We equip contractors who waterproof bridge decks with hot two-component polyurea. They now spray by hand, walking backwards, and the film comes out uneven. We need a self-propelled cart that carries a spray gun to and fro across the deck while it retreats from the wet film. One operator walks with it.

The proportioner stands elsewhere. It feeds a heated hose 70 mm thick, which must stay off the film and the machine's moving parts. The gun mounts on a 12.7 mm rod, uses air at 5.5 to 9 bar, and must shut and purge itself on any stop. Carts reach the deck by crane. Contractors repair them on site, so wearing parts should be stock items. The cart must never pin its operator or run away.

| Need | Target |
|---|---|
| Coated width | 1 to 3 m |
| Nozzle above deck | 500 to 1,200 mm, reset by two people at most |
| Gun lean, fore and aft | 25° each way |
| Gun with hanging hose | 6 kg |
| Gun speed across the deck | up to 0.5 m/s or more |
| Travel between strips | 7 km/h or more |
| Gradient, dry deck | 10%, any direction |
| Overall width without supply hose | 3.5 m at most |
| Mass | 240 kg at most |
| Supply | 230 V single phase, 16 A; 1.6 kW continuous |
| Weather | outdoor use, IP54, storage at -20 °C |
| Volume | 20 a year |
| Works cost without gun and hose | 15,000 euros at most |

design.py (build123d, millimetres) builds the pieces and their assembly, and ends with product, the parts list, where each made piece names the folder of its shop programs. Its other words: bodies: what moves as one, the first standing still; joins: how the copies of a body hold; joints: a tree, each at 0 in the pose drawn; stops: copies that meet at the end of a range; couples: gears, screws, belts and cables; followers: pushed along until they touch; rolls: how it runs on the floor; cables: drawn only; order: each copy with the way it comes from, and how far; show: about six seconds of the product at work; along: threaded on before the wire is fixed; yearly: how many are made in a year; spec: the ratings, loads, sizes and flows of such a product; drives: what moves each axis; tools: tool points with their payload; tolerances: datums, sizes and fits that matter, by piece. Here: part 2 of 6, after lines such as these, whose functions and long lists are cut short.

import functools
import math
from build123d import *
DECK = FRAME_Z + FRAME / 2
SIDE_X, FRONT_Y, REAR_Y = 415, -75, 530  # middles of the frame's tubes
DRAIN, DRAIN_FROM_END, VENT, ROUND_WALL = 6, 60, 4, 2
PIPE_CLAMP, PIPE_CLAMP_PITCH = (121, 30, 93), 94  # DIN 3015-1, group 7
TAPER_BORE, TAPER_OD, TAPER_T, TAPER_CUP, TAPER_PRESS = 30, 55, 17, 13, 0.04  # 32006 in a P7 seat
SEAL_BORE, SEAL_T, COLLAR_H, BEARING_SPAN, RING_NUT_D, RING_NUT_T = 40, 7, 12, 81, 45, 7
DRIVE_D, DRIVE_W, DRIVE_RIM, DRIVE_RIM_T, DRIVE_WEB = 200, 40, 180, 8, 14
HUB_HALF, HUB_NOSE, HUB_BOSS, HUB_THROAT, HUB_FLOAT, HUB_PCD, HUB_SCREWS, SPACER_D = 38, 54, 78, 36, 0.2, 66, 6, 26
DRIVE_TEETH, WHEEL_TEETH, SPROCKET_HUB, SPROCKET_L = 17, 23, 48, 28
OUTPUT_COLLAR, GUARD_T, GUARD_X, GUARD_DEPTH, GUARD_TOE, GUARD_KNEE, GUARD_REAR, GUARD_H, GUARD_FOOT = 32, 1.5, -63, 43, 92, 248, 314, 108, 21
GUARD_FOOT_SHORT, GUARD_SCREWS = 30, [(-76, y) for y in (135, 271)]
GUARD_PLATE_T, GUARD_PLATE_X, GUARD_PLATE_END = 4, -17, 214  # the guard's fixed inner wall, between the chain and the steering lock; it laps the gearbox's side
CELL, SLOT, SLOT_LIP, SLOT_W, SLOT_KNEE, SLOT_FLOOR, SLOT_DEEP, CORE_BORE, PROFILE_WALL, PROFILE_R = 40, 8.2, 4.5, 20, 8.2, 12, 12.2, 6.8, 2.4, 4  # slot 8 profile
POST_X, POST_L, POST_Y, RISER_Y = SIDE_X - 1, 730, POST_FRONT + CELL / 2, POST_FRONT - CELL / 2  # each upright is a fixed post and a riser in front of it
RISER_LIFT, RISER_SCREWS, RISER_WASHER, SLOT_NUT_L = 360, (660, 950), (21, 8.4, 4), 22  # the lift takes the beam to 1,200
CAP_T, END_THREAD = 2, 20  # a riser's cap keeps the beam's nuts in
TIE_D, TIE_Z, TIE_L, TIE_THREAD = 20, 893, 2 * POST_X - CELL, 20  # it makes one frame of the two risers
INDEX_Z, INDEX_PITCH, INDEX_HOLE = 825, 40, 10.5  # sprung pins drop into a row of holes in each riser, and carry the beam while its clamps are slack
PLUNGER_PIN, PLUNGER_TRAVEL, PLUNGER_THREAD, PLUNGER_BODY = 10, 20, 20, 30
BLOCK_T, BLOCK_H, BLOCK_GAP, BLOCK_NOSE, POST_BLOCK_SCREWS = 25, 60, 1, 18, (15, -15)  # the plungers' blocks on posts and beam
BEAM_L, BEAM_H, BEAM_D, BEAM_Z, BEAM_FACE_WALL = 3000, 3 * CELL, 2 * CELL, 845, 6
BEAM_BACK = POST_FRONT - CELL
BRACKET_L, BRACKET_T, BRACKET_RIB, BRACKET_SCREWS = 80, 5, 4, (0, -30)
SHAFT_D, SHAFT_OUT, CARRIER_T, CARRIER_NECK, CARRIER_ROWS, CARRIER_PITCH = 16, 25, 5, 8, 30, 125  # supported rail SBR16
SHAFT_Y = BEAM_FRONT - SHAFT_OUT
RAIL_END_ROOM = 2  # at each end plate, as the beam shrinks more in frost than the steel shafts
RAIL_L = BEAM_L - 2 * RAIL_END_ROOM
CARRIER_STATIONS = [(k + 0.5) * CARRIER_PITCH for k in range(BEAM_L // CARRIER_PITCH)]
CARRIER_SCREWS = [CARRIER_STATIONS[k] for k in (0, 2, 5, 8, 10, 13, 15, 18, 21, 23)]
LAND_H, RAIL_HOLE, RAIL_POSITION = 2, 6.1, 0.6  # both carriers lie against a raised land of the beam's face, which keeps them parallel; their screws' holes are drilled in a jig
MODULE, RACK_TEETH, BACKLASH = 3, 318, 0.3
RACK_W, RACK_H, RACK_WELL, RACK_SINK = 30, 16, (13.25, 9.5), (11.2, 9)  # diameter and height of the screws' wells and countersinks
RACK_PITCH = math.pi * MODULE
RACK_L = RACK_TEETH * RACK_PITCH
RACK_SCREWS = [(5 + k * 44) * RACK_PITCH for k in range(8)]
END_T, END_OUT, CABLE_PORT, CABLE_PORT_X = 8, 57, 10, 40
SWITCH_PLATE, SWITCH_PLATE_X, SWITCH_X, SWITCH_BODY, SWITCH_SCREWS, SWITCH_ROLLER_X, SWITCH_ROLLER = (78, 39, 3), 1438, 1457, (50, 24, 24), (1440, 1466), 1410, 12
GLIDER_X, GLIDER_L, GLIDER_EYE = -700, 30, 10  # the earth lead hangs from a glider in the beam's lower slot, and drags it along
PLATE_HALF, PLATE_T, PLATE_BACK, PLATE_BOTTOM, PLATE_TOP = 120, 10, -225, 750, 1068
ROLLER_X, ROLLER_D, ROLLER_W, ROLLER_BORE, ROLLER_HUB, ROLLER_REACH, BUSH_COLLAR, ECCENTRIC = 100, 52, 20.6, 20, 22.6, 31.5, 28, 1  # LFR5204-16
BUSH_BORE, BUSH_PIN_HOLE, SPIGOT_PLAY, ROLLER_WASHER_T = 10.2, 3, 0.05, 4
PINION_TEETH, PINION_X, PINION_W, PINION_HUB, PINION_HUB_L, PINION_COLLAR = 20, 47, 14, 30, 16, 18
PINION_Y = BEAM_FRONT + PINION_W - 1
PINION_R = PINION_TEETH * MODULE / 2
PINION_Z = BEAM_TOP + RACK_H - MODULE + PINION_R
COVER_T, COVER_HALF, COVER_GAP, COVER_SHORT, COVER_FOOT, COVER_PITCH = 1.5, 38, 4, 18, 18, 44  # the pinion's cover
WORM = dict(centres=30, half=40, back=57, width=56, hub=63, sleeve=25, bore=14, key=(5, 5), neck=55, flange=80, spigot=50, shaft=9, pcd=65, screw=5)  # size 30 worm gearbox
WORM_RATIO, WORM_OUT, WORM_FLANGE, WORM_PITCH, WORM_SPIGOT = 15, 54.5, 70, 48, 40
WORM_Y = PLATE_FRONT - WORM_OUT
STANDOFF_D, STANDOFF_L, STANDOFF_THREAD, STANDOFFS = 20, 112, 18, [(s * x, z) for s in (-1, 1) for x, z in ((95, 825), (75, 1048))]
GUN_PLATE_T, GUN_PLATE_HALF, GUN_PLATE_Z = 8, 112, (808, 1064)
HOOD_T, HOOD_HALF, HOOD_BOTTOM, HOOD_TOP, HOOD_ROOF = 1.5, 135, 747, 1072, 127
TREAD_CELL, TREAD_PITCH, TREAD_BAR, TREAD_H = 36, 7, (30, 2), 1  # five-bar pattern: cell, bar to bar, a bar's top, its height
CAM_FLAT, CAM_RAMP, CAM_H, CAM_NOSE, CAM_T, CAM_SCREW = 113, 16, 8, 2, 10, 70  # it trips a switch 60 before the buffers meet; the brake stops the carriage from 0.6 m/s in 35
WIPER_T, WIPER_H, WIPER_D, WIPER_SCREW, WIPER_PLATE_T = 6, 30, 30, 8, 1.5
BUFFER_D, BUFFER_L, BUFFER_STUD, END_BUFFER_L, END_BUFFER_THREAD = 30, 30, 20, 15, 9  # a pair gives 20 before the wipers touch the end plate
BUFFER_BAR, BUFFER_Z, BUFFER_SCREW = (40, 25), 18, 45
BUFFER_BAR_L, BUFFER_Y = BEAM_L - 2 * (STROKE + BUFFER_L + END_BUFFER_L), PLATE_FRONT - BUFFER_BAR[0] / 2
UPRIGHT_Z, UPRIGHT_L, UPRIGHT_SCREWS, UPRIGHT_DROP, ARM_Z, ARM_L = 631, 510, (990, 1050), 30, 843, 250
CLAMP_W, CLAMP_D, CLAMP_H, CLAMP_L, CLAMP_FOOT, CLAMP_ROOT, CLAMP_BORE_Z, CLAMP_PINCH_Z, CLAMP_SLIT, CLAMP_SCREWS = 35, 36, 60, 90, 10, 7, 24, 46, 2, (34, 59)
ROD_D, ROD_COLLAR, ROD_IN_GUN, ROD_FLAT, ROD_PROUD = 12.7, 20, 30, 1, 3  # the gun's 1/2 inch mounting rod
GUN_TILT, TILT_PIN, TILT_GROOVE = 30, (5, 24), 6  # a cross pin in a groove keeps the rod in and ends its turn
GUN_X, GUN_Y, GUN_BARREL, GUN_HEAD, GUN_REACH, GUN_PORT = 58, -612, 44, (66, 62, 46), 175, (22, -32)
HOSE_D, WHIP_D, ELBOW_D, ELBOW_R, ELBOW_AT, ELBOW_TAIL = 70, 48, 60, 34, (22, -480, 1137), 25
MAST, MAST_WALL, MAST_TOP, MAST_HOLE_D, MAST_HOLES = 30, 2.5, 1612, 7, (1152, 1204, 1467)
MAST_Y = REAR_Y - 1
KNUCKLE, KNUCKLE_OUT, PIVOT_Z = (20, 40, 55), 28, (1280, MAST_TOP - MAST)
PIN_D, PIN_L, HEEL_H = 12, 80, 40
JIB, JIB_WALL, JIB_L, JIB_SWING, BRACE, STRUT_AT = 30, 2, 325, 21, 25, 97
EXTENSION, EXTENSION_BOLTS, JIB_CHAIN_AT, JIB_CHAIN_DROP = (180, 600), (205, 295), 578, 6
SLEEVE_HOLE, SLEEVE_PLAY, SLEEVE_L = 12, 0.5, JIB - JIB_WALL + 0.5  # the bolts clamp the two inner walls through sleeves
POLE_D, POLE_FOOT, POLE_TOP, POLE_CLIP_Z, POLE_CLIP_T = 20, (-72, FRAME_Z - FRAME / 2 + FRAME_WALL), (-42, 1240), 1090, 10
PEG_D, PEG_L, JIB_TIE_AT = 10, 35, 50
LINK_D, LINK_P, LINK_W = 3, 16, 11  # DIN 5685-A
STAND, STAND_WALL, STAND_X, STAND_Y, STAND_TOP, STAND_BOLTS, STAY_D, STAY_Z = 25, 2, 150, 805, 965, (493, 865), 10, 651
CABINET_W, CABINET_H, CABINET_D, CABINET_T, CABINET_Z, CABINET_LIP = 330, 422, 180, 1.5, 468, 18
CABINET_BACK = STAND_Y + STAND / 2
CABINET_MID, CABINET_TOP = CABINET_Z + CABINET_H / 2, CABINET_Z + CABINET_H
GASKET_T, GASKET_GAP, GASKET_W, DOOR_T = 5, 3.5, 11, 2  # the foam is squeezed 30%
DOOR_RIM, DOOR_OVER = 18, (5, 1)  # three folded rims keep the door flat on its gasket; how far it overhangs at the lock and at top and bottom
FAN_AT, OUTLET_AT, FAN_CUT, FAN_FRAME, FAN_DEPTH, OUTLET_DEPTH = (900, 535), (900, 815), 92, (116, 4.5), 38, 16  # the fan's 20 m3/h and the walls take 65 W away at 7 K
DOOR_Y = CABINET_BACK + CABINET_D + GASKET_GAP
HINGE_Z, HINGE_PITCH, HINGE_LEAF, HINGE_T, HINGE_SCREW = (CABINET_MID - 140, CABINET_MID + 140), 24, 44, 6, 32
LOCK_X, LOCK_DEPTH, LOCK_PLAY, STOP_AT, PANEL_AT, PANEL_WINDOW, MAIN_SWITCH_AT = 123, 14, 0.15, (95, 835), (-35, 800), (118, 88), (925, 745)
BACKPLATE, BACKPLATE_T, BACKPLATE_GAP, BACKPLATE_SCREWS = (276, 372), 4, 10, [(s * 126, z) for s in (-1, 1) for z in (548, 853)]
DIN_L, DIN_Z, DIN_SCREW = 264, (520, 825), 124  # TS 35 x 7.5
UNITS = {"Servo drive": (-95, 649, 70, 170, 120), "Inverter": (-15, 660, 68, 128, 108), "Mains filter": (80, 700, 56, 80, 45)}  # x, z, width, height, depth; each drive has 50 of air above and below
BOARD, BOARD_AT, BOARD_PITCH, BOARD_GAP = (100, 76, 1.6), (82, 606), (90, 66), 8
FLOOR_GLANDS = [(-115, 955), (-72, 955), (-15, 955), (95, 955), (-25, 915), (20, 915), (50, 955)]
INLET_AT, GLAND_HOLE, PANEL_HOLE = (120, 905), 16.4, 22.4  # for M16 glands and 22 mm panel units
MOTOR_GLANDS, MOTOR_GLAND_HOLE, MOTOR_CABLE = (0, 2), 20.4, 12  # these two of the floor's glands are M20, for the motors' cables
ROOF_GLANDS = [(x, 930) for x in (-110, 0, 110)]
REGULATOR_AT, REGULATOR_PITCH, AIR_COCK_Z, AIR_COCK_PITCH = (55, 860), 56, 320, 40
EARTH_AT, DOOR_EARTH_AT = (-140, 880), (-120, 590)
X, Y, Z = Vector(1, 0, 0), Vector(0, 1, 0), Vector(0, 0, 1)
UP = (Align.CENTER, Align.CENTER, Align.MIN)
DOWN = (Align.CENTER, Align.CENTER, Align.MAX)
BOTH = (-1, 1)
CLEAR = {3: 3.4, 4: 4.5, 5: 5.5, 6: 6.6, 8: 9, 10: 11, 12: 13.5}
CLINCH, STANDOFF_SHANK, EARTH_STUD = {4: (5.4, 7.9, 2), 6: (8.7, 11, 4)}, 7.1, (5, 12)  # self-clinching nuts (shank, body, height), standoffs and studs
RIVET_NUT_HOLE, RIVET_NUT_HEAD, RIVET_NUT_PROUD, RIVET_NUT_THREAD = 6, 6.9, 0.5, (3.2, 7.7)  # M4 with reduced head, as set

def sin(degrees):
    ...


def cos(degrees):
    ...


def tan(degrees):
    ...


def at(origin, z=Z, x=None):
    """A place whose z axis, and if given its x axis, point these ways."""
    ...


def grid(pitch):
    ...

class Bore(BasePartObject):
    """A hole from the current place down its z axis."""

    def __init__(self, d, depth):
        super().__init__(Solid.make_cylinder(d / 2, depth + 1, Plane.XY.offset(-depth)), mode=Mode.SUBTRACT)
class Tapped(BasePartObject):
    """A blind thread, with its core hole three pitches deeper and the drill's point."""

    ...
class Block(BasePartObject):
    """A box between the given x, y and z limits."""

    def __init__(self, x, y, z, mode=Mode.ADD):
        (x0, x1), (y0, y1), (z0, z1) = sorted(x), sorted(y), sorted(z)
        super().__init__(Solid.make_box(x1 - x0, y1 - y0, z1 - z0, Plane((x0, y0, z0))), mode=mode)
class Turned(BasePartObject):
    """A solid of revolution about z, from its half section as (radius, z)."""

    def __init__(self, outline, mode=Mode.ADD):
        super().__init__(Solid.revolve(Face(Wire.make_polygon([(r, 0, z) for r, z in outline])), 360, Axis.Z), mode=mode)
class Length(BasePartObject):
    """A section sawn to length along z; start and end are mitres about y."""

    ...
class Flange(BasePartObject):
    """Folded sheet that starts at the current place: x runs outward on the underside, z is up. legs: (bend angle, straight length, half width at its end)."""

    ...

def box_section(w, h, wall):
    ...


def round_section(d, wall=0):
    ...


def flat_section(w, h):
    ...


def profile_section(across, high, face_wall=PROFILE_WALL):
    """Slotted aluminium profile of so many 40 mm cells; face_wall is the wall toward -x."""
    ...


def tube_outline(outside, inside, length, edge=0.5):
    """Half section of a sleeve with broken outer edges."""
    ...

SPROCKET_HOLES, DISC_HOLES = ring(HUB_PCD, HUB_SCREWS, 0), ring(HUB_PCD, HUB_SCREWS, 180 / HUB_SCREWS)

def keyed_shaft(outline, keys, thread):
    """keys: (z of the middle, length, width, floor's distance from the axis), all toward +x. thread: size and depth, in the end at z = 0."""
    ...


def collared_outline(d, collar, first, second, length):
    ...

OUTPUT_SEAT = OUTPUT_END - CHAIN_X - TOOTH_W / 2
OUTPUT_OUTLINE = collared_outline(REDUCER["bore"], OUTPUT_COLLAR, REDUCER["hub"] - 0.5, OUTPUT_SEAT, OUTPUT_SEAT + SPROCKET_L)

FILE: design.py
OUTPUT_KEYS = [(55, 45, 8, 8.5), (OUTPUT_SEAT + SPROCKET_L / 2, 22, 8, 8.5)]  # DIN 6885 A
OUTPUT_THREAD = (8, 16)


def make_output_shaft():
    return keyed_shaft(OUTPUT_OUTLINE, OUTPUT_KEYS, OUTPUT_THREAD)


def make_chain_guard():
    """The side wall lies on z = 0, with x toward the rear and y up from the crown."""
    low = 2 * GUARD_T
    corners = [(GUARD_TOE, low), (GUARD_REAR, low), (GUARD_REAR, GUARD_H), (GUARD_KNEE, GUARD_H)]
    with BuildPart() as guard:
        with BuildSketch():
            Polygon(*corners, align=None)
        extrude(amount=GUARD_T)
        for k, (a, b) in enumerate(zip(corners, corners[1:] + corners[:1])):
            edge = Vector(b) - Vector(a)
            half = edge.length / 2 - (4 if k else GUARD_FOOT_SHORT)
            with Locations(at((Vector(a) + Vector(b)) / 2, Z, edge.cross(Z))):
                Flange(half, GUARD_T, [(90, GUARD_DEPTH - 2, half) if k else (-90, GUARD_FOOT, half)])
        with Locations(*[at((y, GUARD_T, x - GUARD_X), Y) for x, y in GUARD_SCREWS]):
            Bore(CLEAR[5], GUARD_T)
    return guard.part


def make_guard_plate():
    """It stands on the crown and closes the guard's inner side; x runs toward the rear, and its upper edge follows the guard's slope."""
    toe, rise = 4 * GUARD_T, (GUARD_H - 2 * GUARD_T) / (GUARD_KNEE - GUARD_TOE)
    with BuildPart() as plate:
        with BuildSketch() as outline:
            Polygon((GUARD_TOE, 0), (GUARD_PLATE_END, 0), (GUARD_PLATE_END, toe + rise * (GUARD_PLATE_END - GUARD_TOE)), (GUARD_TOE, toe), align=None)
            fillet(outline.vertices().sort_by(Axis.Y)[-2:], 2)
        extrude(amount=GUARD_PLATE_T)
    return plate.part


# ======== Posts and beam
def slotted_length(across, high, length):
    section = profile_section(across, high)
    with BuildPart() as profile:
        extrude(section, amount=length)
    return profile.part


def make_riser():
    plain = slotted_length(1, 1, POST_L)
    with BuildPart() as riser:
        add(plain)
        with Locations((0, 0, POST_L)):
            Bore(8, END_THREAD)
        with Locations(*[at((CELL / 2, 0, INDEX_Z - DECK - lift), X) for lift in range(0, RISER_LIFT + 1, INDEX_PITCH)]):
            Bore(INDEX_HOLE, CELL)
        with Locations(at((CELL / 2, 0, TIE_Z - DECK), X)):
            Bore(CLEAR[8], CELL)
    return riser.part


def make_riser_tie():
    section = round_section(TIE_D)
    with BuildPart() as rod:
        Length(section, TIE_L)
        with Locations(at((0, 0, 0), -Z), (0, 0, TIE_L)):
            Tapped(8, TIE_THREAD)
    return rod.part


def make_post_plunger_block():
    """The plunger's axis is z; the block lies on the post's side at z = 0, and is relieved over the riser."""
    with BuildPart() as block:
        Block((-BLOCK_NOSE, 1.5 * CELL), (-BLOCK_H / 2, BLOCK_H / 2), (0, BLOCK_T))
        Block((-BLOCK_NOSE, CELL / 2 + BLOCK_GAP), (-BLOCK_H / 2, BLOCK_H / 2), (0, BLOCK_GAP), mode=Mode.SUBTRACT)
        with Locations((0, 0, BLOCK_T)):
            Bore(PLUNGER_THREAD, BLOCK_T)
        with Locations(*[(CELL, y, BLOCK_T) for y in POST_BLOCK_SCREWS]):
            Bore(CLEAR[8], BLOCK_T)
    return block.part


def make_beam_plunger_block():
    """The plunger's axis is z; its screws run along x into two slots of the beam's back."""
    with BuildPart() as block:
        Box(CELL, BLOCK_H, BLOCK_T, align=UP)
        with Locations((0, 0, BLOCK_T)):
            Bore(PLUNGER_THREAD, BLOCK_T)
        with Locations(*[at((CELL / 2, s * CELL / 2, BLOCK_T / 2), X) for s in BOTH]):
            Bore(CLEAR[8], CELL)
    return block.part


def make_post():
    plain = slotted_length(1, 1, POST_L)
    with BuildPart() as post:
        add(plain)
        with Locations(*[at((0, CELL / 2, z - DECK), Y) for z in RISER_SCREWS]):
            Bore(CLEAR[8], CELL)
    return post.part


BEAM_CORES = grid((BEAM_D - CELL, BEAM_H - CELL))
PORT_Z = -CELL / 2  # the switch leads leave between two slots


def make_beam():
    """z runs along the beam from its left end, x toward its back, y up."""
    section = profile_section(2, 3, BEAM_FACE_WALL)
    with BuildPart() as beam:
        extrude(section, amount=BEAM_L)
        with Locations(*[at((-BEAM_D / 2, s * CELL + k * CARRIER_ROWS / 2, z), -X) for z in CARRIER_SCREWS for s in BOTH for k in [-s]]):
            Bore(5, BEAM_FACE_WALL + 1)
        with Locations(*[at((-BEAM_D / 2, s * (CELL + CARRIER_ROWS / 2), z), -X) for z in CARRIER_SCREWS for s in BOTH]):
            Tapped(5, 9)
        with Locations(*[at((BEAM_D / 2, PORT_Z, BEAM_L / 2 + s * CABLE_PORT_X), X) for s in BOTH]):
            Bore(CABLE_PORT, 2 * PROFILE_WALL)
        with Locations(*[at((x, y, z), way) for x, y in BEAM_CORES for z, way in ((0, -Z), (BEAM_L, Z))]):
            Bore(8, END_THREAD)
    return beam.part


def make_rack():
    """x runs along the rack from the middle of its first tooth gap's neighbour, y across from its front; the teeth point up."""
    root, gap = RACK_H - 2.25 * MODULE, RACK_PITCH / 4 + BACKLASH / 4
    wide, narrow = gap + (MODULE + 1) * tan(20), gap - 1.25 * MODULE * tan(20)
    with BuildPart() as rack:
        with BuildSketch(Plane.XZ):
            Rectangle(RACK_L, RACK_H, align=Align.MIN)
            with Locations(*[((k + 0.5) * RACK_PITCH, 0) for k in range(RACK_TEETH)]):
                Polygon((-narrow, root), (narrow, root), (wide, RACK_H + 1), (-wide, RACK_H + 1), align=None, mode=Mode.SUBTRACT)
        extrude(amount=-RACK_W)
        for (d, z), angle in ((RACK_WELL, 118), (RACK_SINK, 90)):
            with Locations(*[(x, CELL / 2, z) for x in RACK_SCREWS]):
                CounterSinkHole(CLEAR[5] / 2, d / 2, RACK_H, angle)
    return rack.part


END_GLAND, END_PORT = BEAM_D / 2 + LAND_H + SWITCH_PLATE[2] + SWITCH_BODY[1] / 2, 14  # ahead of the beam's middle


def make_end_plate():
    """x runs toward the beam's back; the nose in front carries the buffer."""
    back, front, half, nose, buffer = BEAM_D / 2, -BEAM_D / 2 - END_OUT, BEAM_H / 2, BUFFER_D / 2 + 3, BUFFER_Y - BEAM_BACK + BEAM_D / 2
    with BuildPart() as plate:
        with BuildSketch() as outline:
            Polygon((back, -half), (back, half), (front, half), (buffer - nose, BUFFER_Z + nose), (buffer - nose, BUFFER_Z - nose), (front, -half), align=None)
            fillet(outline.vertices(), PROFILE_R)
            with Locations(*BEAM_CORES, (buffer, BUFFER_Z)):
                Circle(CLEAR[8] / 2, mode=Mode.SUBTRACT)
            with Locations((-END_GLAND, 0)):
                Circle(9, mode=Mode.SUBTRACT)
            with Locations((-END_PORT, 0)):
                Circle(CABLE_PORT / 2, mode=Mode.SUBTRACT)
        extrude(amount=END_T)
    return plate.part


def make_switch_plate():
    with BuildPart() as plate:
        with BuildSketch():
            RectangleRounded(*SWITCH_PLATE[:2], 2)
            with Locations(*[(x - SWITCH_PLATE_X, 0) for x in SWITCH_SCREWS]):
                Circle(CLEAR[5] / 2, mode=Mode.SUBTRACT)
        extrude(amount=SWITCH_PLATE[2])
    return plate.part


# ======== Carriage: its plates are drawn with x along the beam, y up from the beam's middle, and z toward the gun
ROLLERS = [(s * ROLLER_X, k * (CELL + ROLLER_REACH)) for k in (1, -1) for s in BOTH]  # upper pair, then lower pair
ROLLER_BOLTS = [(x - math.copysign(ECCENTRIC, x), y) for x, y in ROLLERS]  # the upper eccentrics set the pinion's mesh, the lower ones the play
BAR_SCREWS = [(s * BUFFER_SCREW, BUFFER_Z) for s in BOTH]
WORM_SCREWS = [(PINION_X + x, PINION_Z - BEAM_Z + y) for x, y in grid((WORM_PITCH, WORM_PITCH))]
WIPER_SCREWS = [(s, k * CELL + j * WIPER_SCREW) for s in BOTH for k in BOTH for j in BOTH]
COVER_Y, COVER_TOP = PINION_Y + COVER_GAP + COVER_T, PINION_R + MODULE + COVER_GAP
COVER_SCREWS = [(s * COVER_PITCH / 2, COVER_TOP + 3 * COVER_T + 10) for s in BOTH]  # about the pinion's axis
BUSH_GAP = SHAFT_Y - ROLLER_HUB / 2 - PLATE_BACK


def make_carriage_plate():
    with BuildPart() as plate:
        with BuildSketch():
            with Locations((0, (PLATE_TOP + PLATE_BOTTOM) / 2 - BEAM_Z)):
                RectangleRounded(2 * PLATE_HALF, PLATE_TOP - PLATE_BOTTOM, 8)
        extrude(amount=PLATE_T)
        with Locations((0, 0, PLATE_T)):
            for d, places in ((WORM_SPIGOT + SPIGOT_PLAY, [(PINION_X, PINION_Z - BEAM_Z)]), (BUSH_BORE, ROLLER_BOLTS), (CLEAR[6], WORM_SCREWS + BAR_SCREWS),
                              (CLEAR[8], [(x, z - BEAM_Z) for x, z in STANDOFFS]), (CLEAR[4], [(s * CAM_SCREW, 0) for s in BOTH]),
                              (4, [(PINION_X + x, PINION_Z - BEAM_Z + y) for x, y in COVER_SCREWS])):
                with Locations(*places):
                    Bore(d, PLATE_T)
        with Locations(*[at((s * PLATE_HALF, y, PLATE_T / 2), X * s) for s, y in WIPER_SCREWS]):
            Tapped(4, 12)
    return plate.part


def bush_outline():
    r, length = ROLLER_BORE / 2 - 0.01, BUSH_GAP + ROLLER_HUB - 0.4
    return [(0, 0), (BUSH_COLLAR / 2 - 0.4, 0), (BUSH_COLLAR / 2, 0.4), (BUSH_COLLAR / 2, BUSH_GAP), (r, BUSH_GAP), (r, length - 0.6), (r - 0.6, length), (0, length)]


def make_eccentric_bush():
    with BuildPart() as bush:
        Turned(bush_outline())
        with Locations(at((ECCENTRIC, 0, 0), -Z)):
            Bore(BUSH_BORE, BUSH_GAP + ROLLER_HUB)
        with Locations(at((-BUSH_COLLAR / 2, 0, BUSH_GAP / 2), -X)):
            Bore(BUSH_PIN_HOLE, BUSH_COLLAR / 2)  # for the pin spanner that turns it
    return bush.part


def make_buffer_bar():
    """z runs along the beam, and x toward the carriage plate."""
    section = flat_section(*BUFFER_BAR)
    with BuildPart() as bar:
        Length(section, BUFFER_BAR_L)
        with Locations(at((0, 0, 0), -Z), (0, 0, BUFFER_BAR_L)):
            Tapped(8, BUFFER_STUD + 2)
        with Locations(*[at((BUFFER_BAR[0] / 2, 0, BUFFER_BAR_L / 2 + x), X) for x, _ in BAR_SCREWS]):
            Tapped(6, 18)
    return bar.part


def pinion_outline():
    tip, bore, length = PINION_R + MODULE, WORM["bore"] / 2, PINION_W + PINION_HUB_L
    return [(bore, 0), (tip, 0), (tip, PINION_W), (PINION_HUB / 2, PINION_W), (PINION_HUB / 2, length - 0.5), (PINION_HUB / 2 - 0.5, length), (bore, length)]


def tooth_gap():
    """The involute gap between two teeth of the pinion, about +x."""
    base, root, tip, floor = PINION_R * cos(20), PINION_R - 1.25 * MODULE, PINION_R + MODULE + 0.5, 0.37 * MODULE

    def flank(r, side):
        roll = math.acos(base / max(r, base))
        angle = (RACK_PITCH + BACKLASH) / 4 / PINION_R + math.tan(roll) - roll - tan(20) + math.radians(20)
        return r * math.cos(angle), side * r * math.sin(angle)

    with BuildSketch() as gap:
        with BuildLine():
            for s in BOTH:
                Spline(*[flank(base + (tip - base) * k / 6, s) for k in range(7)])
                Polyline(flank(base, s), (root + 0.25 * MODULE, s * 0.6 * MODULE), (root, s * floor))
            Line((root, -floor), (root, floor))
            Line(flank(tip, -1), flank(tip, 1))
        make_face()
    return gap.sketch


PINION_KEY_TOP = WORM["bore"] / 2 + 2.3


def make_pinion():
    gap = tooth_gap()
    with BuildPart() as pinion:
        Turned(pinion_outline())
        with BuildSketch():
            with PolarLocations(0, PINION_TEETH):
                add(gap)
        extrude(amount=PINION_W, dir=Z, mode=Mode.SUBTRACT)
        Block((0, PINION_KEY_TOP), (-WORM["key"][0] / 2, WORM["key"][0] / 2), (0, PINION_W + PINION_HUB_L), mode=Mode.SUBTRACT)
        with Locations(at((0, PINION_HUB / 2, PINION_W + PINION_HUB_L / 2), Y)):
            Bore(6, PINION_HUB / 2)
    return pinion.part


PINION_SHAFT_END = WORM_Y - WORM["hub"] / 2 + 0.5
PINION_SEAT = PINION_Y - PINION_W - PINION_HUB_L - PINION_SHAFT_END
PINION_OUTLINE = collared_outline(WORM["bore"], PINION_COLLAR, WORM["hub"] - 0.5, PINION_SEAT, PINION_Y - PINION_SHAFT_END)
PINION_KEYS = [(38, 32, 5, 4), (PINION_SEAT + (PINION_W + PINION_HUB_L) / 2, 22, 5, 4)]  # DIN 6885 A
PINION_THREAD = (5, 12)


def make_pinion_shaft():
    return keyed_shaft(PINION_OUTLINE, PINION_KEYS, PINION_THREAD)


def make_pinion_cover():
    """Its back wall lies on z = 0 about the pinion's axis, and ends just over the rack; the right wall stops short of the roller."""
    low, deep = MODULE + COVER_GAP - PINION_R, COVER_Y - PLATE_BACK
    half = (COVER_TOP - low) / 2 - 2
    with BuildPart() as cover:
        Block((-COVER_HALF, COVER_HALF), (low, COVER_TOP), (0, COVER_T))
        for s, length in ((-1, deep - 2 * COVER_T - COVER_GAP), (1, COVER_SHORT)):
            with Locations(at((s * COVER_HALF, low + half, 0), Z, X * s)):
                Flange(half, COVER_T, [(90, length, half)])
        with Locations(at((0, COVER_TOP, 0), Z, Y)):
            Flange(COVER_HALF - 3, COVER_T, [(90, deep - 4 * COVER_T, COVER_HALF - 3), (-90, COVER_FOOT, COVER_HALF - 3)])
        with Locations(*[(x, y, deep) for x, y in COVER_SCREWS]):
            Bore(CLEAR[4], COVER_T)
    return cover.part


STANDOFF_OUTLINE = tube_outline(STANDOFF_D, 0, STANDOFF_L)


def make_hood_standoff():
    with BuildPart() as standoff:
        Turned(STANDOFF_OUTLINE)
        with Locations(at((0, 0, 0), -Z), (0, 0, STANDOFF_L)):
            Tapped(8, STANDOFF_THREAD)
    return standoff.part


GUN_PLATE_HOLES = [(x, z - BEAM_Z) for x, z in STANDOFFS] + [(0, z - BEAM_Z) for z in UPRIGHT_SCREWS]


def make_gun_plate():
    low, high = GUN_PLATE_Z
    with BuildPart() as plate:
        with BuildSketch():
            with Locations((0, (low + high) / 2 - BEAM_Z)):
                RectangleRounded(2 * GUN_PLATE_HALF, high - low, 10)
                with Locations((-58, 0), (58, 0)):
                    RectangleRounded(60, 160, 15, mode=Mode.SUBTRACT)  # windows that lighten it
            with Locations(*GUN_PLATE_HOLES):
                Circle(CLEAR[8] / 2, mode=Mode.SUBTRACT)
        extrude(amount=GUN_PLATE_T)
    return plate.part


HOOD_FLAT = (HOOD_BOTTOM - BEAM_Z, HOOD_TOP - BEAM_Z - 2 * HOOD_T)


def tread_bars():
    """(x, y, angle) of each bar of the chequer pattern; the hood stays flat under the upright and the screw heads."""
    bars, reach = [], (TREAD_BAR[0] + TREAD_BAR[1] + 4 * TREAD_H) / 2 * cos(45)
    for i in range(-8, 9):
        for j in range(-8, 9):
            angle = 45 if (i + j) % 2 else 135
            for k in range(-2, 3):
                x = (i - j) * TREAD_CELL * cos(45) - k * TREAD_PITCH * sin(angle)
                y = (i + j) * TREAD_CELL * cos(45) + k * TREAD_PITCH * cos(angle) + sum(HOOD_FLAT) / 2
                inside = CELL / 2 + reach < abs(x) < HOOD_HALF - reach - 2 and HOOD_FLAT[0] + reach + 2 < y < HOOD_FLAT[1] - reach - 6
                free = all(abs((u - x) * cos(angle) + (v - y) * sin(angle)) > 24 or abs((v - y) * cos(angle) - (u - x) * sin(angle)) > 10 for u, v in GUN_PLATE_HOLES)
                if inside and free:
                    bars.append((x, y, angle))
    return bars


def make_hood():
    # The bars of the rolled tread plate are embossed from behind
    with BuildPart() as bar:
        with BuildSketch():
            Rectangle(TREAD_BAR[0] + 2 * TREAD_H, TREAD_BAR[1] + 2 * TREAD_H)
        extrude(amount=TREAD_H, taper=45)
    bars = tread_bars()
    with BuildPart() as hood:
        Block((-HOOD_HALF, HOOD_HALF), HOOD_FLAT, (0, HOOD_T))
        with Locations(at((0, HOOD_FLAT[1], 0), Z, Y)):
            Flange(HOOD_HALF, HOOD_T, [(-90, HOOD_ROOF, HOOD_HALF)])
        with Locations(*[(x, y, HOOD_T) for x, y in GUN_PLATE_HOLES]):
            Bore(CLEAR[8], HOOD_T)
        for z, mode in ((HOOD_T, Mode.ADD), (0, Mode.SUBTRACT)):
            with Locations(*[Location((x, y, z), (0, 0, angle)) for x, y, angle in bars]):
                add(bar.part, mode=mode)
    return hood.part


def make_switch_cam():
    with BuildPart() as cam:
        with BuildSketch():
            Polygon((-CAM_FLAT - CAM_RAMP, 0), (CAM_FLAT + CAM_RAMP, 0), (CAM_FLAT + CAM_RAMP, CAM_NOSE), (CAM_FLAT, CAM_H), (-CAM_FLAT, CAM_H), (-CAM_FLAT - CAM_RAMP, CAM_NOSE), align=None)
        extrude(amount=CAM_T)
        with Locations(*[at((s * CAM_SCREW, 0, CAM_T / 2), -Y) for s in BOTH]):
            Bore(4, CAM_H)
    return cam.part


def wiper_blank(thickness, gap):
    """x runs from the screws toward the shaft."""
    reach = SHAFT_Y - PLATE_BACK + PLATE_T / 2
    with BuildPart() as blank:
        with BuildSketch():
            with Locations((-PLATE_T / 2, 0)):
                Rectangle(WIPER_D - 3, WIPER_H, align=(Align.MIN, Align.CENTER))
            with Locations((reach, 0)):
                Circle(SHAFT_D / 2 + gap, mode=Mode.SUBTRACT)
            with Locations((0, -WIPER_SCREW), (0, WIPER_SCREW)):
                Circle(CLEAR[4] / 2, mode=Mode.SUBTRACT)
        extrude(amount=thickness)
    return blank.part


def make_wiper_felt():
    return wiper_blank(WIPER_T, 0)


def make_wiper_plate():
    return wiper_blank(WIPER_PLATE_T, 1.5)


# ======== Gun holder
def make_gun_upright():
    return slotted_length(1, 1, UPRIGHT_L)


def make_gun_arm():
    return slotted_length(1, 1, ARM_L)


TILT_ROOM = round(TILT_PIN[1] / 2 * sin(GUN_TILT) + TILT_PIN[0] / 2 * cos(GUN_TILT), 1)


def clamp_side():
    jaw = CLAMP_D / 2
    with BuildSketch() as side:
        Polygon((-jaw, 0), (CLAMP_L - jaw, 0), (CLAMP_L - jaw, CLAMP_FOOT), (jaw, CLAMP_FOOT), (jaw, CLAMP_H), (-jaw, CLAMP_H), align=None)
        fillet(side.vertices().sort_by_distance((jaw, CLAMP_FOOT, 0))[0], CLAMP_ROOT)
    return side.sketch


def make_gun_clamp():
    """The foot stands on z = 0 and runs toward +y; the bore lies along x over the origin."""
    half, jaw, side = CLAMP_W / 2, CLAMP_D / 2, clamp_side()
    with BuildPart() as clamp:
        extrude(Plane.YZ * side, amount=half, both=True)
        with Locations(at((half, 0, CLAMP_BORE_Z), X)):
            Bore(ROD_D, CLAMP_W)
        Block((-half, half), (-CLAMP_SLIT / 2, CLAMP_SLIT / 2), (CLAMP_BORE_Z, CLAMP_H), mode=Mode.SUBTRACT)
        Block((-half, TILT_GROOVE - half), (-jaw, jaw), (CLAMP_BORE_Z - TILT_ROOM, CLAMP_BORE_Z + TILT_ROOM), mode=Mode.SUBTRACT)
        with Locations(at((0, -jaw, CLAMP_PINCH_Z), -Y)):
            Bore(CLEAR[6], jaw)
            Bore(6, CLAMP_D)
        with Locations(*[(0, y, CLAMP_FOOT) for y in CLAMP_SCREWS]):
            Bore(CLEAR[8], CLAMP_FOOT)
    return clamp.part


ROD_SEAT = GUN_X - GUN_BARREL / 2 + CLAMP_W / 2 + ROD_PROUD
ROD_PIN_Z = ROD_PROUD + TILT_GROOVE - TILT_PIN[0] / 2 - 0.2
ROD_OUTLINE = collared_outline(ROD_D, ROD_COLLAR, CLAMP_W + ROD_PROUD, ROD_SEAT, ROD_SEAT + ROD_IN_GUN)
ROD_FLAT_Z = (ROD_SEAT + ROD_IN_GUN / 2 - 6, ROD_SEAT + ROD_IN_GUN / 2 + 6)


def make_gun_rod():
    with BuildPart() as rod:
        Turned(ROD_OUTLINE)
        Block((ROD_D / 2 - ROD_FLAT, ROD_D), (-ROD_D, ROD_D), ROD_FLAT_Z, mode=Mode.SUBTRACT)
        with Locations(at((0, ROD_D / 2, ROD_PIN_Z), Y)):
            Bore(TILT_PIN[0], ROD_D)
    return rod.part


# ======== Mast and jib
POLE_WAY = Vector(POLE_TOP[0] - POLE_FOOT[0], 0, POLE_TOP[1] - POLE_FOOT[1])
POLE_CLIP_X = POLE_FOOT[0] + POLE_WAY.X * (POLE_CLIP_Z + POLE_CLIP_T / 2 - POLE_FOOT[1]) / POLE_WAY.Z
BRACE_RISE = PIVOT_Z[1] - PIVOT_Z[0] - HEEL_H / 2
STRUT_L = BRACE_RISE - (STRUT_AT - JIB / 2) - BRACE / 2 / cos(45)


def make_mast():
    section = box_section(MAST, MAST, MAST_WALL)
    with BuildPart() as tube:
        Length(section, MAST_TOP - DECK)
        with Locations(*[at((0, -MAST / 2, z - DECK), -Y) for z in MAST_HOLES]):
            Bore(MAST_HOLE_D, MAST)
    return tube.part


def make_knuckle():
    w, d, h = KNUCKLE
    section = flat_section(w, d)
    with BuildPart() as block:
        Length(section, h)
        with Locations((0, d / 2 - KNUCKLE_OUT, h)):
            Bore(FLANGED_BUSH_OD, h)
    return block.part


def make_pole_clip():
    with BuildPart() as clip:
        with BuildSketch():
            with Locations((POLE_CLIP_X, REAR_Y - MAST_Y)):
                Circle(POLE_D / 2 + 7)
            with Locations(((POLE_CLIP_X - MAST / 2) / 2, 0)):
                Rectangle(-MAST / 2 - POLE_CLIP_X, MAST - 4 * MAST_WALL)
            with Locations((POLE_CLIP_X, REAR_Y - MAST_Y)):
                Circle(POLE_D / 2 + 0.3, mode=Mode.SUBTRACT)
        extrude(amount=POLE_CLIP_T)
        with Locations(at((POLE_CLIP_X, REAR_Y - MAST_Y + POLE_D / 2 + 7, POLE_CLIP_T / 2), Y)):
            Bore(5, POLE_D / 2)
    return clip.part


def make_mast_peg():
    section = round_section(PEG_D)
    with BuildPart() as peg:
        Length(section, PEG_L)
    return peg.part


def make_cable_pole():
    section = round_section(POLE_D, ROUND_WALL)
    with BuildPart() as tube:
        Length(section, POLE_WAY.length)
    return tube.part

def jib_tube(start, end, pin):
    """z runs outward from the jib's axis, x up."""
    section, outer = box_section(JIB, JIB, JIB_WALL), -Y if pin else Y
    with BuildPart() as tube:
        with Locations((0, 0, start)):
            Length(section, end - start)
        with Locations(*[at(outer * JIB / 2 + Z * z, outer) for z in EXTENSION_BOLTS]):
            Bore(CLEAR[6], JIB)
            Bore(SLEEVE_HOLE, 2 * JIB_WALL)
        if pin:
            with Locations(at((JIB / 2, 0, 0), X)):
                Bore(PIN_D, JIB)
        else:
            with Locations(at((-JIB_CHAIN_DROP, -JIB / 2, JIB_CHAIN_AT), -Y)):
                Bore(RIVET_NUT_HOLE, 2 * JIB_WALL)
    return tube.part


def make_jib():
    return jib_tube(-JIB / 2, JIB_L, True)


def make_jib_extension():
    return jib_tube(*EXTENSION, False)


SLEEVE_OUTLINE = tube_outline(SLEEVE_HOLE - SLEEVE_PLAY, CLEAR[6], SLEEVE_L)


def make_extension_sleeve():
    with BuildPart() as spacer:
        Turned(SLEEVE_OUTLINE)
    return spacer.part


def make_jib_brace():
    section = box_section(BRACE, BRACE, JIB_WALL)
    with BuildPart() as tube:
        Length(section, BRACE_RISE / cos(45), 45, -45)
        with Locations(at((-BRACE / 2, 0, 30), -X)):
            Bore(VENT, 2 * JIB_WALL)
    return tube.part


def make_jib_strut():
    section = box_section(BRACE, BRACE, JIB_WALL)
    with BuildPart() as tube:
        Length(section, STRUT_L, 45)
        with Locations(at((0, BRACE / 2, 20), Y)):
            Bore(VENT, 2 * JIB_WALL)
    return tube.part


def make_jib_heel():
    section = flat_section(JIB, JIB)
    with BuildPart() as block:
        Length(section, HEEL_H)
        with Locations((0, 0, HEEL_H)):
            Bore(PIN_D, HEEL_H)
    return block.part


PIN_OUTLINE = tube_outline(PIN_D - 0.1, 0, PIN_L, 1)


def make_jib_pin():
    with BuildPart() as pin:
        Turned(PIN_OUTLINE)
    return pin.part


# ======== Cabinet: its sheets are drawn as seen from the door, z toward the door, about the middle of the back
CABINET = at((0, CABINET_BACK, CABINET_MID), Y, -X)
HINGE_AXIS = (-CABINET_W / 2 - HINGE_T / 2 - 2, DOOR_Y + DOOR_T + HINGE_T / 2 + 2)
HINGE_SCREWS = [z + s * HINGE_PITCH / 2 for z in HINGE_Z for s in BOTH]


def in_cabinet(x, y, z):
    return -x, z - CABINET_MID, y - CABINET_BACK


def unit_screws(name):
    x, z, _, high, _ = UNITS[name]
    return [(x, z + s * (high / 2 - 6)) for s in BOTH]


BOARD_SCREWS = [(BOARD_AT[0] + x, BOARD_AT[1] + z) for x, z in grid(BOARD_PITCH)]
DIN_SCREWS = [(s * DIN_SCREW, z) for z in DIN_Z for s in BOTH]
UNIT_SCREWS = [place for name in UNITS for place in unit_screws(name)]
REGULATOR_SCREWS = [(REGULATOR_AT[0] + s * REGULATOR_PITCH / 2, REGULATOR_AT[1]) for s in BOTH]


def make_cabinet():
    """Back and sides in one fold; roof and floor are welded on."""
    bend = 2 * CABINET_T
    w, h = CABINET_W / 2 - bend, CABINET_H / 2 - CABINET_T
    with BuildPart() as wrap:
        Block((-w, w), (-h, h), (0, CABINET_T))
        with Locations(*[at((s * w, 0, 0), Z, X * s) for s in BOTH]):
            Flange(h, CABINET_T, [(90, CABINET_D - 2 * bend, h), (90, CABINET_LIP - bend, h)])
        for d, places in ((CLINCH[6][0], [(s * STAND_X, z) for s in BOTH for z in STAND_BOLTS]), (STANDOFF_SHANK, BACKPLATE_SCREWS)):
            with Locations(*[in_cabinet(x, CABINET_BACK + CABINET_T, z) for x, z in places]):
                Bore(d, CABINET_T)
        with Locations(*[at(in_cabinet(-CABINET_W / 2, HINGE_AXIS[1] - HINGE_SCREW, z), X) for z in HINGE_SCREWS]):
            Bore(CLINCH[4][0], CABINET_T)
        with Locations(at(in_cabinet(CABINET_W / 2, *MAIN_SWITCH_AT), -X)):
            Bore(PANEL_HOLE, CABINET_T)
        with Locations(in_cabinet(CABINET_W / 2, *FAN_AT), in_cabinet(-CABINET_W / 2, *OUTLET_AT)):
            Box(4 * CABINET_T, FAN_CUT, FAN_CUT, mode=Mode.SUBTRACT)
    return wrap.part


def cabinet_end(way, *drilled):
    """Its outer face lies on z = 0 and y runs toward the door; way is -1 where it is turned over. drilled: (diameter, places)."""
    bend = 2 * CABINET_T
    with BuildPart() as end:
        with BuildSketch() as outline:
            Rectangle(CABINET_W, CABINET_D - bend, align=(Align.CENTER, Align.MIN))
            fillet(outline.vertices().group_by(Axis.Y)[0], bend)
            for d, places in drilled:
                with Locations(*[(way * x, y - CABINET_BACK) for x, y in places]):
                    Circle(d / 2, mode=Mode.SUBTRACT)
        extrude(amount=CABINET_T)
        with Locations(at((0, CABINET_D - bend, 0), Z, Y)):
            half = CABINET_W / 2 - CABINET_LIP - 0.3
            Flange(half, CABINET_T, [(90, CABINET_LIP - bend, half)])
    return end.part


def make_cabinet_floor():
    large = [FLOOR_GLANDS[k] for k in MOTOR_GLANDS]
    return cabinet_end(1, (MOTOR_GLAND_HOLE, large), (GLAND_HOLE, [place for place in FLOOR_GLANDS if place not in large] + [INLET_AT]), (EARTH_STUD[0], [EARTH_AT]))


def make_cabinet_roof():
    return cabinet_end(-1, (GLAND_HOLE, ROOF_GLANDS), (CLINCH[4][0], REGULATOR_SCREWS))


DOOR_SCREW_X = HINGE_AXIS[0] + HINGE_SCREW
PANEL_PITCH = (PANEL_WINDOW[0] + 14, PANEL_WINDOW[1] - 20)
PANEL_SCREWS = [(PANEL_AT[0] + x, PANEL_AT[1] + z) for x, z in grid(PANEL_PITCH)]


def make_door():
    wide, high, middle = CABINET_W + DOOR_OVER[0], CABINET_H + 2 * DOOR_OVER[1], -DOOR_OVER[0] / 2
    with BuildPart() as door:
        with BuildSketch():
            with Locations((middle, 0)):
                Rectangle(wide, high)
            for d, places in ((CLEAR[4], [(DOOR_SCREW_X, z) for z in HINGE_SCREWS] + PANEL_SCREWS), (PANEL_HOLE, [STOP_AT, (LOCK_X, CABINET_MID)]), (EARTH_STUD[0], [DOOR_EARTH_AT])):
                with Locations(*[(-x, z - CABINET_MID) for x, z in places]):
                    Circle(d / 2, mode=Mode.SUBTRACT)
            with Locations((-PANEL_AT[0], PANEL_AT[1] - CABINET_MID)):
                Rectangle(PANEL_WINDOW[0] + 0.6, PANEL_WINDOW[1] + 0.6, mode=Mode.SUBTRACT)
        extrude(amount=DOOR_T)
        for way, reach, length in ((-X, wide, high), (Y, high, wide), (-Y, high, wide)):
            with Locations(at(X * middle + way * reach / 2, Z, way)):
                Flange(length / 2 - 3, DOOR_T, [(-90, DOOR_RIM, length / 2 - 3)])
    return door.part


def make_door_gasket():
    with BuildPart() as gasket:
        with BuildSketch():
            RectangleRounded(CABINET_W - 10, CABINET_H - 10, 8)
            RectangleRounded(CABINET_W - 10 - 2 * GASKET_W, CABINET_H - 10 - 2 * GASKET_W, 3, mode=Mode.SUBTRACT)
        extrude(amount=GASKET_T)
    return gasket.part


def make_backplate():
    with BuildPart() as plate:
        with BuildSketch():
            RectangleRounded(*BACKPLATE, 4)
            for d, places in ((CLEAR[5], BACKPLATE_SCREWS), (4, DIN_SCREWS + UNIT_SCREWS), (3, BOARD_SCREWS)):
                with Locations(*[(-x, z - CABINET_MID) for x, z in places]):
                    Circle(d / 2, mode=Mode.SUBTRACT)
        extrude(amount=BACKPLATE_T)
    return plate.part


def make_interface_board():
    with BuildPart() as board:
        with BuildSketch():
            Rectangle(*BOARD[:2])
            with Locations(*grid(BOARD_PITCH)):
                Circle(1.6, mode=Mode.SUBTRACT)
        extrude(amount=BOARD[2])
    return board.part


# ======== Standard fasteners
HEX = {3: (5.5, 2), 4: (7, 2.8), 5: (8, 3.5), 6: (10, 4), 8: (13, 5.3), 10: (16, 6.4), 12: (18, 7.5)}  # across flats, head height
CAP = {3: (5.5, 2.5), 4: (7, 3), 5: (8.5, 4), 6: (10, 5), 8: (13, 6)}  # head, key
BUTTON = {4: (7.6, 2.2, 2.5), 5: (9.5, 2.75, 3), 6: (10.5, 3.3, 4), 8: (14, 4.4, 5), 10: (17.5, 5.5, 6)}  # head, height, key
NYLOC = {4: (3.2, 5), 5: (4.7, 6.2), 6: (5.2, 7), 10: (8.4, 11.4)}  # hexagon, in all


def hexagon(flats):
    with BuildSketch() as face:
        RegularPolygon(flats / 2, 6, major_radius=False)
    return face.sketch


@functools.cache
def fastener(name):
    standard, size = name.split()[:2]
    d, _, length = size[1:].partition("x")
    d, length = int(d), float(length or 0)
    with BuildPart() as part:
        if length:
            Turned([(0, 0), (d / 2, 0), (d / 2, 0.6 - length), (d / 2 - 0.6, -length), (0, -length)])
        if standard == "ISO4017":
            extrude(hexagon(HEX[d][0]), amount=HEX[d][1])
        elif standard == "ISO4762":
            Turned(tube_outline(CAP[d][0], 0, d, d / 12))
            extrude(Pos(0, 0, d) * hexagon(CAP[d][1]), amount=-0.55 * d, mode=Mode.SUBTRACT)
        elif standard == "ISO7380":
            head, high, key = BUTTON[d]
            Turned([(0, 0), (head / 2, 0), (head / 2, 0.15 * high), (0.45 * head, 0.4 * high), (0.34 * head, 0.76 * high), (0.22 * head, high), (0, high)])
            extrude(Pos(0, 0, high) * hexagon(key), amount=-0.6 * high, mode=Mode.SUBTRACT)
        elif standard == "ISO10642":
            Turned([(0, 0), (1.12 * d, 0), (d / 2, -0.62 * d), (0, -0.62 * d)])
            extrude(hexagon(BUTTON[d][2]), amount=-0.4 * d, mode=Mode.SUBTRACT)
        elif standard == "ISO4026":
            extrude(hexagon(d / 2), amount=-d / 2, mode=Mode.SUBTRACT)
        elif standard == "ISO7040":
            extrude(hexagon(HEX[d][0]), amount=NYLOC[d][0])
            Cylinder(0.47 * HEX[d][0], NYLOC[d][1], align=UP)
            Cylinder(d / 2, NYLOC[d][1], align=UP, mode=Mode.SUBTRACT)
    return part.part


def sleeve(outside, inside, length):
    with BuildPart() as part:
        Turned([(inside / 2, 0), (outside / 2, 0), (outside / 2, length), (inside / 2, length)])
    return part.part


def parallel_key(length, width, high):
    with BuildPart() as key:
        with BuildSketch(Plane.YZ):
            SlotOverall(length, width, rotation=90)
        extrude(amount=high)
    return key.part


def slot_nut(thread, screws=(0,)):
    """The profile's face is z = 0; the slot runs along x."""
    side = [(3.9, 1.2), (3.9, 0), (6.75, 0), (6.75, -4), (4.35, -6.4)]
    with BuildPart() as nut:
        with BuildSketch(Plane.YZ.offset(min(screws) - SLOT_NUT_L / 2)):
            Polygon(*[(y, z - SLOT_LIP) for y, z in side[::-1] + [(-y, z) for y, z in side]], align=None)
        extrude(amount=max(screws) - min(screws) + SLOT_NUT_L, dir=X)
        with Locations((max(screws) + SLOT_NUT_L / 2 - 3.5, 0, 2.02 - SLOT_DEEP)):
            Sphere(2)  # the sprung ball that keeps it where it is pushed
        with Locations(*[(x, 0, 0) for x in screws]):
            Bore(thread, SLOT_DEEP)
    return nut.part


def profile_cap(screwed):
    with BuildPart() as cap:
        with BuildSketch():
            RectangleRounded(CELL - 0.4, CELL - 0.4, PROFILE_R)
        extrude(amount=CAP_T)
        if screwed:
            Cylinder(4.2, 3 * CAP_T, mode=Mode.SUBTRACT)
        else:
            Cylinder((CORE_BORE + 0.08) / 2, 10, align=DOWN)  # its peg's ribs are drawn as squeezed in the core
    return cap.part


def make_earth_glider():
    """The profile's face is z = 0; its head hangs on the slot's lips."""
    with BuildPart() as glider:
        Block((-GLIDER_L / 2, GLIDER_L / 2), (-6.5, 6.5), (-SLOT_LIP - 4, -SLOT_LIP))
        Block((-GLIDER_L / 2, GLIDER_L / 2), (0.15 - SLOT / 2, SLOT / 2 - 0.15), (-SLOT_LIP, 0.3))
        Block((-GLIDER_L / 2, GLIDER_L / 2), (-6.5, 6.5), (0.3, 3))
        with Locations(at((0, 0, GLIDER_EYE), X)):
            Cylinder(8, 6)
            Cylinder(3.5, 6, mode=Mode.SUBTRACT)
    return glider.part


def make_index_plunger():
    """Its hexagon seats on z = 0."""
    r, bore, length = PLUNGER_THREAD / 2, PLUNGER_PIN / 2 + 0.02, BLOCK_T - BLOCK_GAP
    with BuildPart() as body:
        extrude(hexagon(22), amount=10)
        Turned([(0, -length), (r - 1, -length), (r, 1 - length), (r, PLUNGER_BODY), (0, PLUNGER_BODY)])
        Cylinder(bore, 3 * PLUNGER_BODY, mode=Mode.SUBTRACT)
    return body.part


def make_index_plunger_pin():
    r, tip = PLUNGER_PIN / 2 - 0.02, BLOCK_GAP - BLOCK_T - PLUNGER_TRAVEL
    with BuildPart() as pin:
        Turned([(0, tip), (r - 1, tip), (r, tip + 1), (r, PLUNGER_BODY), (7, PLUNGER_BODY), (7, PLUNGER_BODY + 20), (0, PLUNGER_BODY + 20)])
        with Locations(at((0, 0, PLUNGER_BODY + 20), Y)):
            Cylinder(8, BLOCK_H)  # T handle
    return pin.part


def make_pipe_clamp_half():
    """The two halves meet on z = 0; the hose runs along y."""
    length, wide, high = PIPE_CLAMP
    with BuildPart() as half:
        Box(length, wide, high / 2, align=UP)
        with Locations(at((0, 0, 0), Y)):
            Cylinder(HOSE_D / 2, wide, mode=Mode.SUBTRACT)
        with Locations(*[(s * PIPE_CLAMP_PITCH / 2, 0, high / 2) for s in BOTH]):
            Bore(CLEAR[6], high)
    return half.part


def tube_plug(w, h, wall):
    # The ribs that grip the bore are drawn as squeezed, to one smooth wall
    with BuildPart() as plug:
        with BuildSketch():
            RectangleRounded(w, h, 2 * wall)
        extrude(amount=2.5)
        extrude(box_section(w - 2 * wall, h - 2 * wall, wall / 2), amount=-12)
    return plug.part


FLANGED_BUSH_BORE = 12  # shaft diameter
FLANGED_BUSH_OD = 14  # housing bore
FLANGED_BUSH_L = 15  # length in all, flange included
FLANGED_BUSH_FLANGE = 20  # flange diameter
FLANGED_BUSH_T = 1  # flange thickness
FLANGED_BUSH_CH = 0.8  # length of the lead-in outside


def make_flanged_bush_bush():
    with BuildPart() as bush:
        with Locations((0, 0, FLANGED_BUSH_T - FLANGED_BUSH_L)):
            Cylinder(FLANGED_BUSH_OD / 2, FLANGED_BUSH_L, align=(Align.CENTER, Align.CENTER, Align.MIN))
        chamfer(bush.edges().filter_by(GeomType.CIRCLE).sort_by(Axis.Z)[0], FLANGED_BUSH_CH, FLANGED_BUSH_CH * math.tan(math.radians(30)), reference=bush.faces().filter_by(GeomType.CYLINDER)[0])
        Cylinder(FLANGED_BUSH_FLANGE / 2, FLANGED_BUSH_T, align=(Align.CENTER, Align.CENTER, Align.MIN))
        Cylinder(FLANGED_BUSH_BORE / 2, 3 * FLANGED_BUSH_L, mode=Mode.SUBTRACT)
        rims = bush.edges().filter_by(GeomType.CIRCLE)
        chamfer(rims.group_by(Axis.Z)[-1].sort_by(SortBy.RADIUS)[0], 0.3 * FLANGED_BUSH_T)
        fillet(rims.group_by(Axis.Z)[-1].sort_by(SortBy.RADIUS)[-1], 0.2 * FLANGED_BUSH_T)
    return bush.part


def make_angle_bracket():
    """The long leg lies on y = 0 and the short one on z = 0."""
    half = CELL / 2 - 0.5
    with BuildPart() as bracket:
        with BuildSketch(Plane.YZ):
            Polygon((0, 0), (0, BRACKET_L), (-BRACKET_T - 3, BRACKET_L), (1 - CELL, BRACKET_T + 3), (1 - CELL, 0), align=None)
        extrude(amount=half, both=True)
        Block((BRACKET_RIB - half, half - BRACKET_RIB), (-CELL, -BRACKET_T), (BRACKET_T, BRACKET_L), mode=Mode.SUBTRACT)
        with Locations((0, -CELL / 2, BRACKET_T), *[at((0, -BRACKET_T, z), -Y) for z in (BRACKET_L - CELL / 2 + s for s in BRACKET_SCREWS)]):
            Bore(CLEAR[8], BRACKET_T)
    return bracket.part


def make_eye_bolt():
    with BuildPart() as bolt:
        Turned([(0, -27), (6.8, -27), (8, -25.8), (8, 0), (17.5, 0), (17.5, 5.4), (4, 12), (0, 12)])
        with Locations(Location((0, 0, 30.5), (90, 0, 0))):
            Torus(24.5, 7)
    return bolt.part


def link_chain(count):
    """It hangs from a screw along y at the origin."""
    r = (LINK_W - LINK_D) / 2
    with BuildPart() as link:
        with BuildLine(Plane.XZ):
            side = (LINK_P + LINK_D) / 2 - r
            Line((-r, 0), (-r, side))
            ThreePointArc((-r, side), (0, side + r), (r, side))
            Line((r, side), (r, -side))
            ThreePointArc((r, -side), (0, -side - r), (-r, -side))
            Line((-r, -side), (-r, 0))
        with BuildSketch():
            with Locations((-r, 0)):
                Circle(LINK_D / 2)
        sweep()
    return Part([Location((0, 0, 2.1 - LINK_P / 2 - k * (LINK_P - 0.02)), (0, 0, 90 * (k % 2))) * link.part.solid() for k in range(count)])


# ======== Bought units
def make_shaft_carrier():
    """The rail's base lies on y = 0; the shaft's seat is up."""
    half, lip = CARRIER_NECK / 2, SHAFT_OUT - math.sqrt((SHAFT_D / 2) ** 2 - (CARRIER_NECK / 2) ** 2)
    side = [(half, lip), (half, 11), (9, CARRIER_T), (CELL / 2, CARRIER_T), (CELL / 2, 0)]
    with BuildPart() as carrier:
        with BuildSketch(Plane.XY.offset(RAIL_END_ROOM)):
            with BuildLine():
                Polyline(*side, *[(-x, y) for x, y in side[::-1]])
                ThreePointArc((-half, lip), (0, SHAFT_OUT - SHAFT_D / 2), (half, lip))
            make_face()
        extrude(amount=RAIL_L, dir=Z)
        with Locations(*[at((s * CARRIER_ROWS / 2, 0, z), -Y) for z in CARRIER_STATIONS for s in BOTH]):
            Bore(RAIL_HOLE, CARRIER_T + 1)
    return carrier.part


def make_guide_shaft():
    with BuildPart() as shaft:
        with Locations((0, 0, RAIL_END_ROOM)):
            Cylinder(SHAFT_D / 2, RAIL_L, align=UP)
    return shaft.part


def make_drive_tyre():
    r, half, band = DRIVE_D / 2, DRIVE_W / 2, DRIVE_RIM / 2
    with BuildPart() as tyre:
        Turned([(band, -half), (r - 4, -half), (r, 4 - half), (r, half - 4), (r - 4, half), (band, half)])
    return tyre.part


def make_drive_disc():
    rim, half = DRIVE_RIM / 2, DRIVE_W / 2
    side = [(HUB_NOSE / 2, DRIVE_WEB / 2), (rim - DRIVE_RIM_T - 3, DRIVE_WEB / 2), (rim - DRIVE_RIM_T, half), (rim, half)]
    with BuildPart() as disc:
        Turned(side + [(r, -z) for r, z in side[::-1]])
        with Locations(*DISC_HOLES):
            Cylinder(CLEAR[6] / 2, DRIVE_WEB, mode=Mode.SUBTRACT)
    return disc.part


def make_taper_cup():
    with BuildPart() as cup:
        Turned([(22.1, 0), (TAPER_OD / 2 - 1, 0), (TAPER_OD / 2, 1), (TAPER_OD / 2, TAPER_CUP), (25.8, TAPER_CUP)])
    return cup.part


def make_taper_cone():
    with BuildPart() as cone:
        Turned([(TAPER_BORE / 2, 0), (18, 0), (18, 1.5), (22.5, 1.5), (25.75, TAPER_CUP), (25.75, 14.5), (21.5, 14.5), (21.5, TAPER_T), (TAPER_BORE / 2, TAPER_T)])
    return cone.part


def make_shaft_seal():
    r, lip = TAPER_OD / 2, SEAL_BORE / 2
    with BuildPart() as seal:
        Turned([(lip, 0), (r, 0), (r, SEAL_T), (r - 1.5, SEAL_T), (r - 1.5, 1.5), (lip + 2, 1.5), (lip + 2, 6), (lip, 6)])
    return seal.part
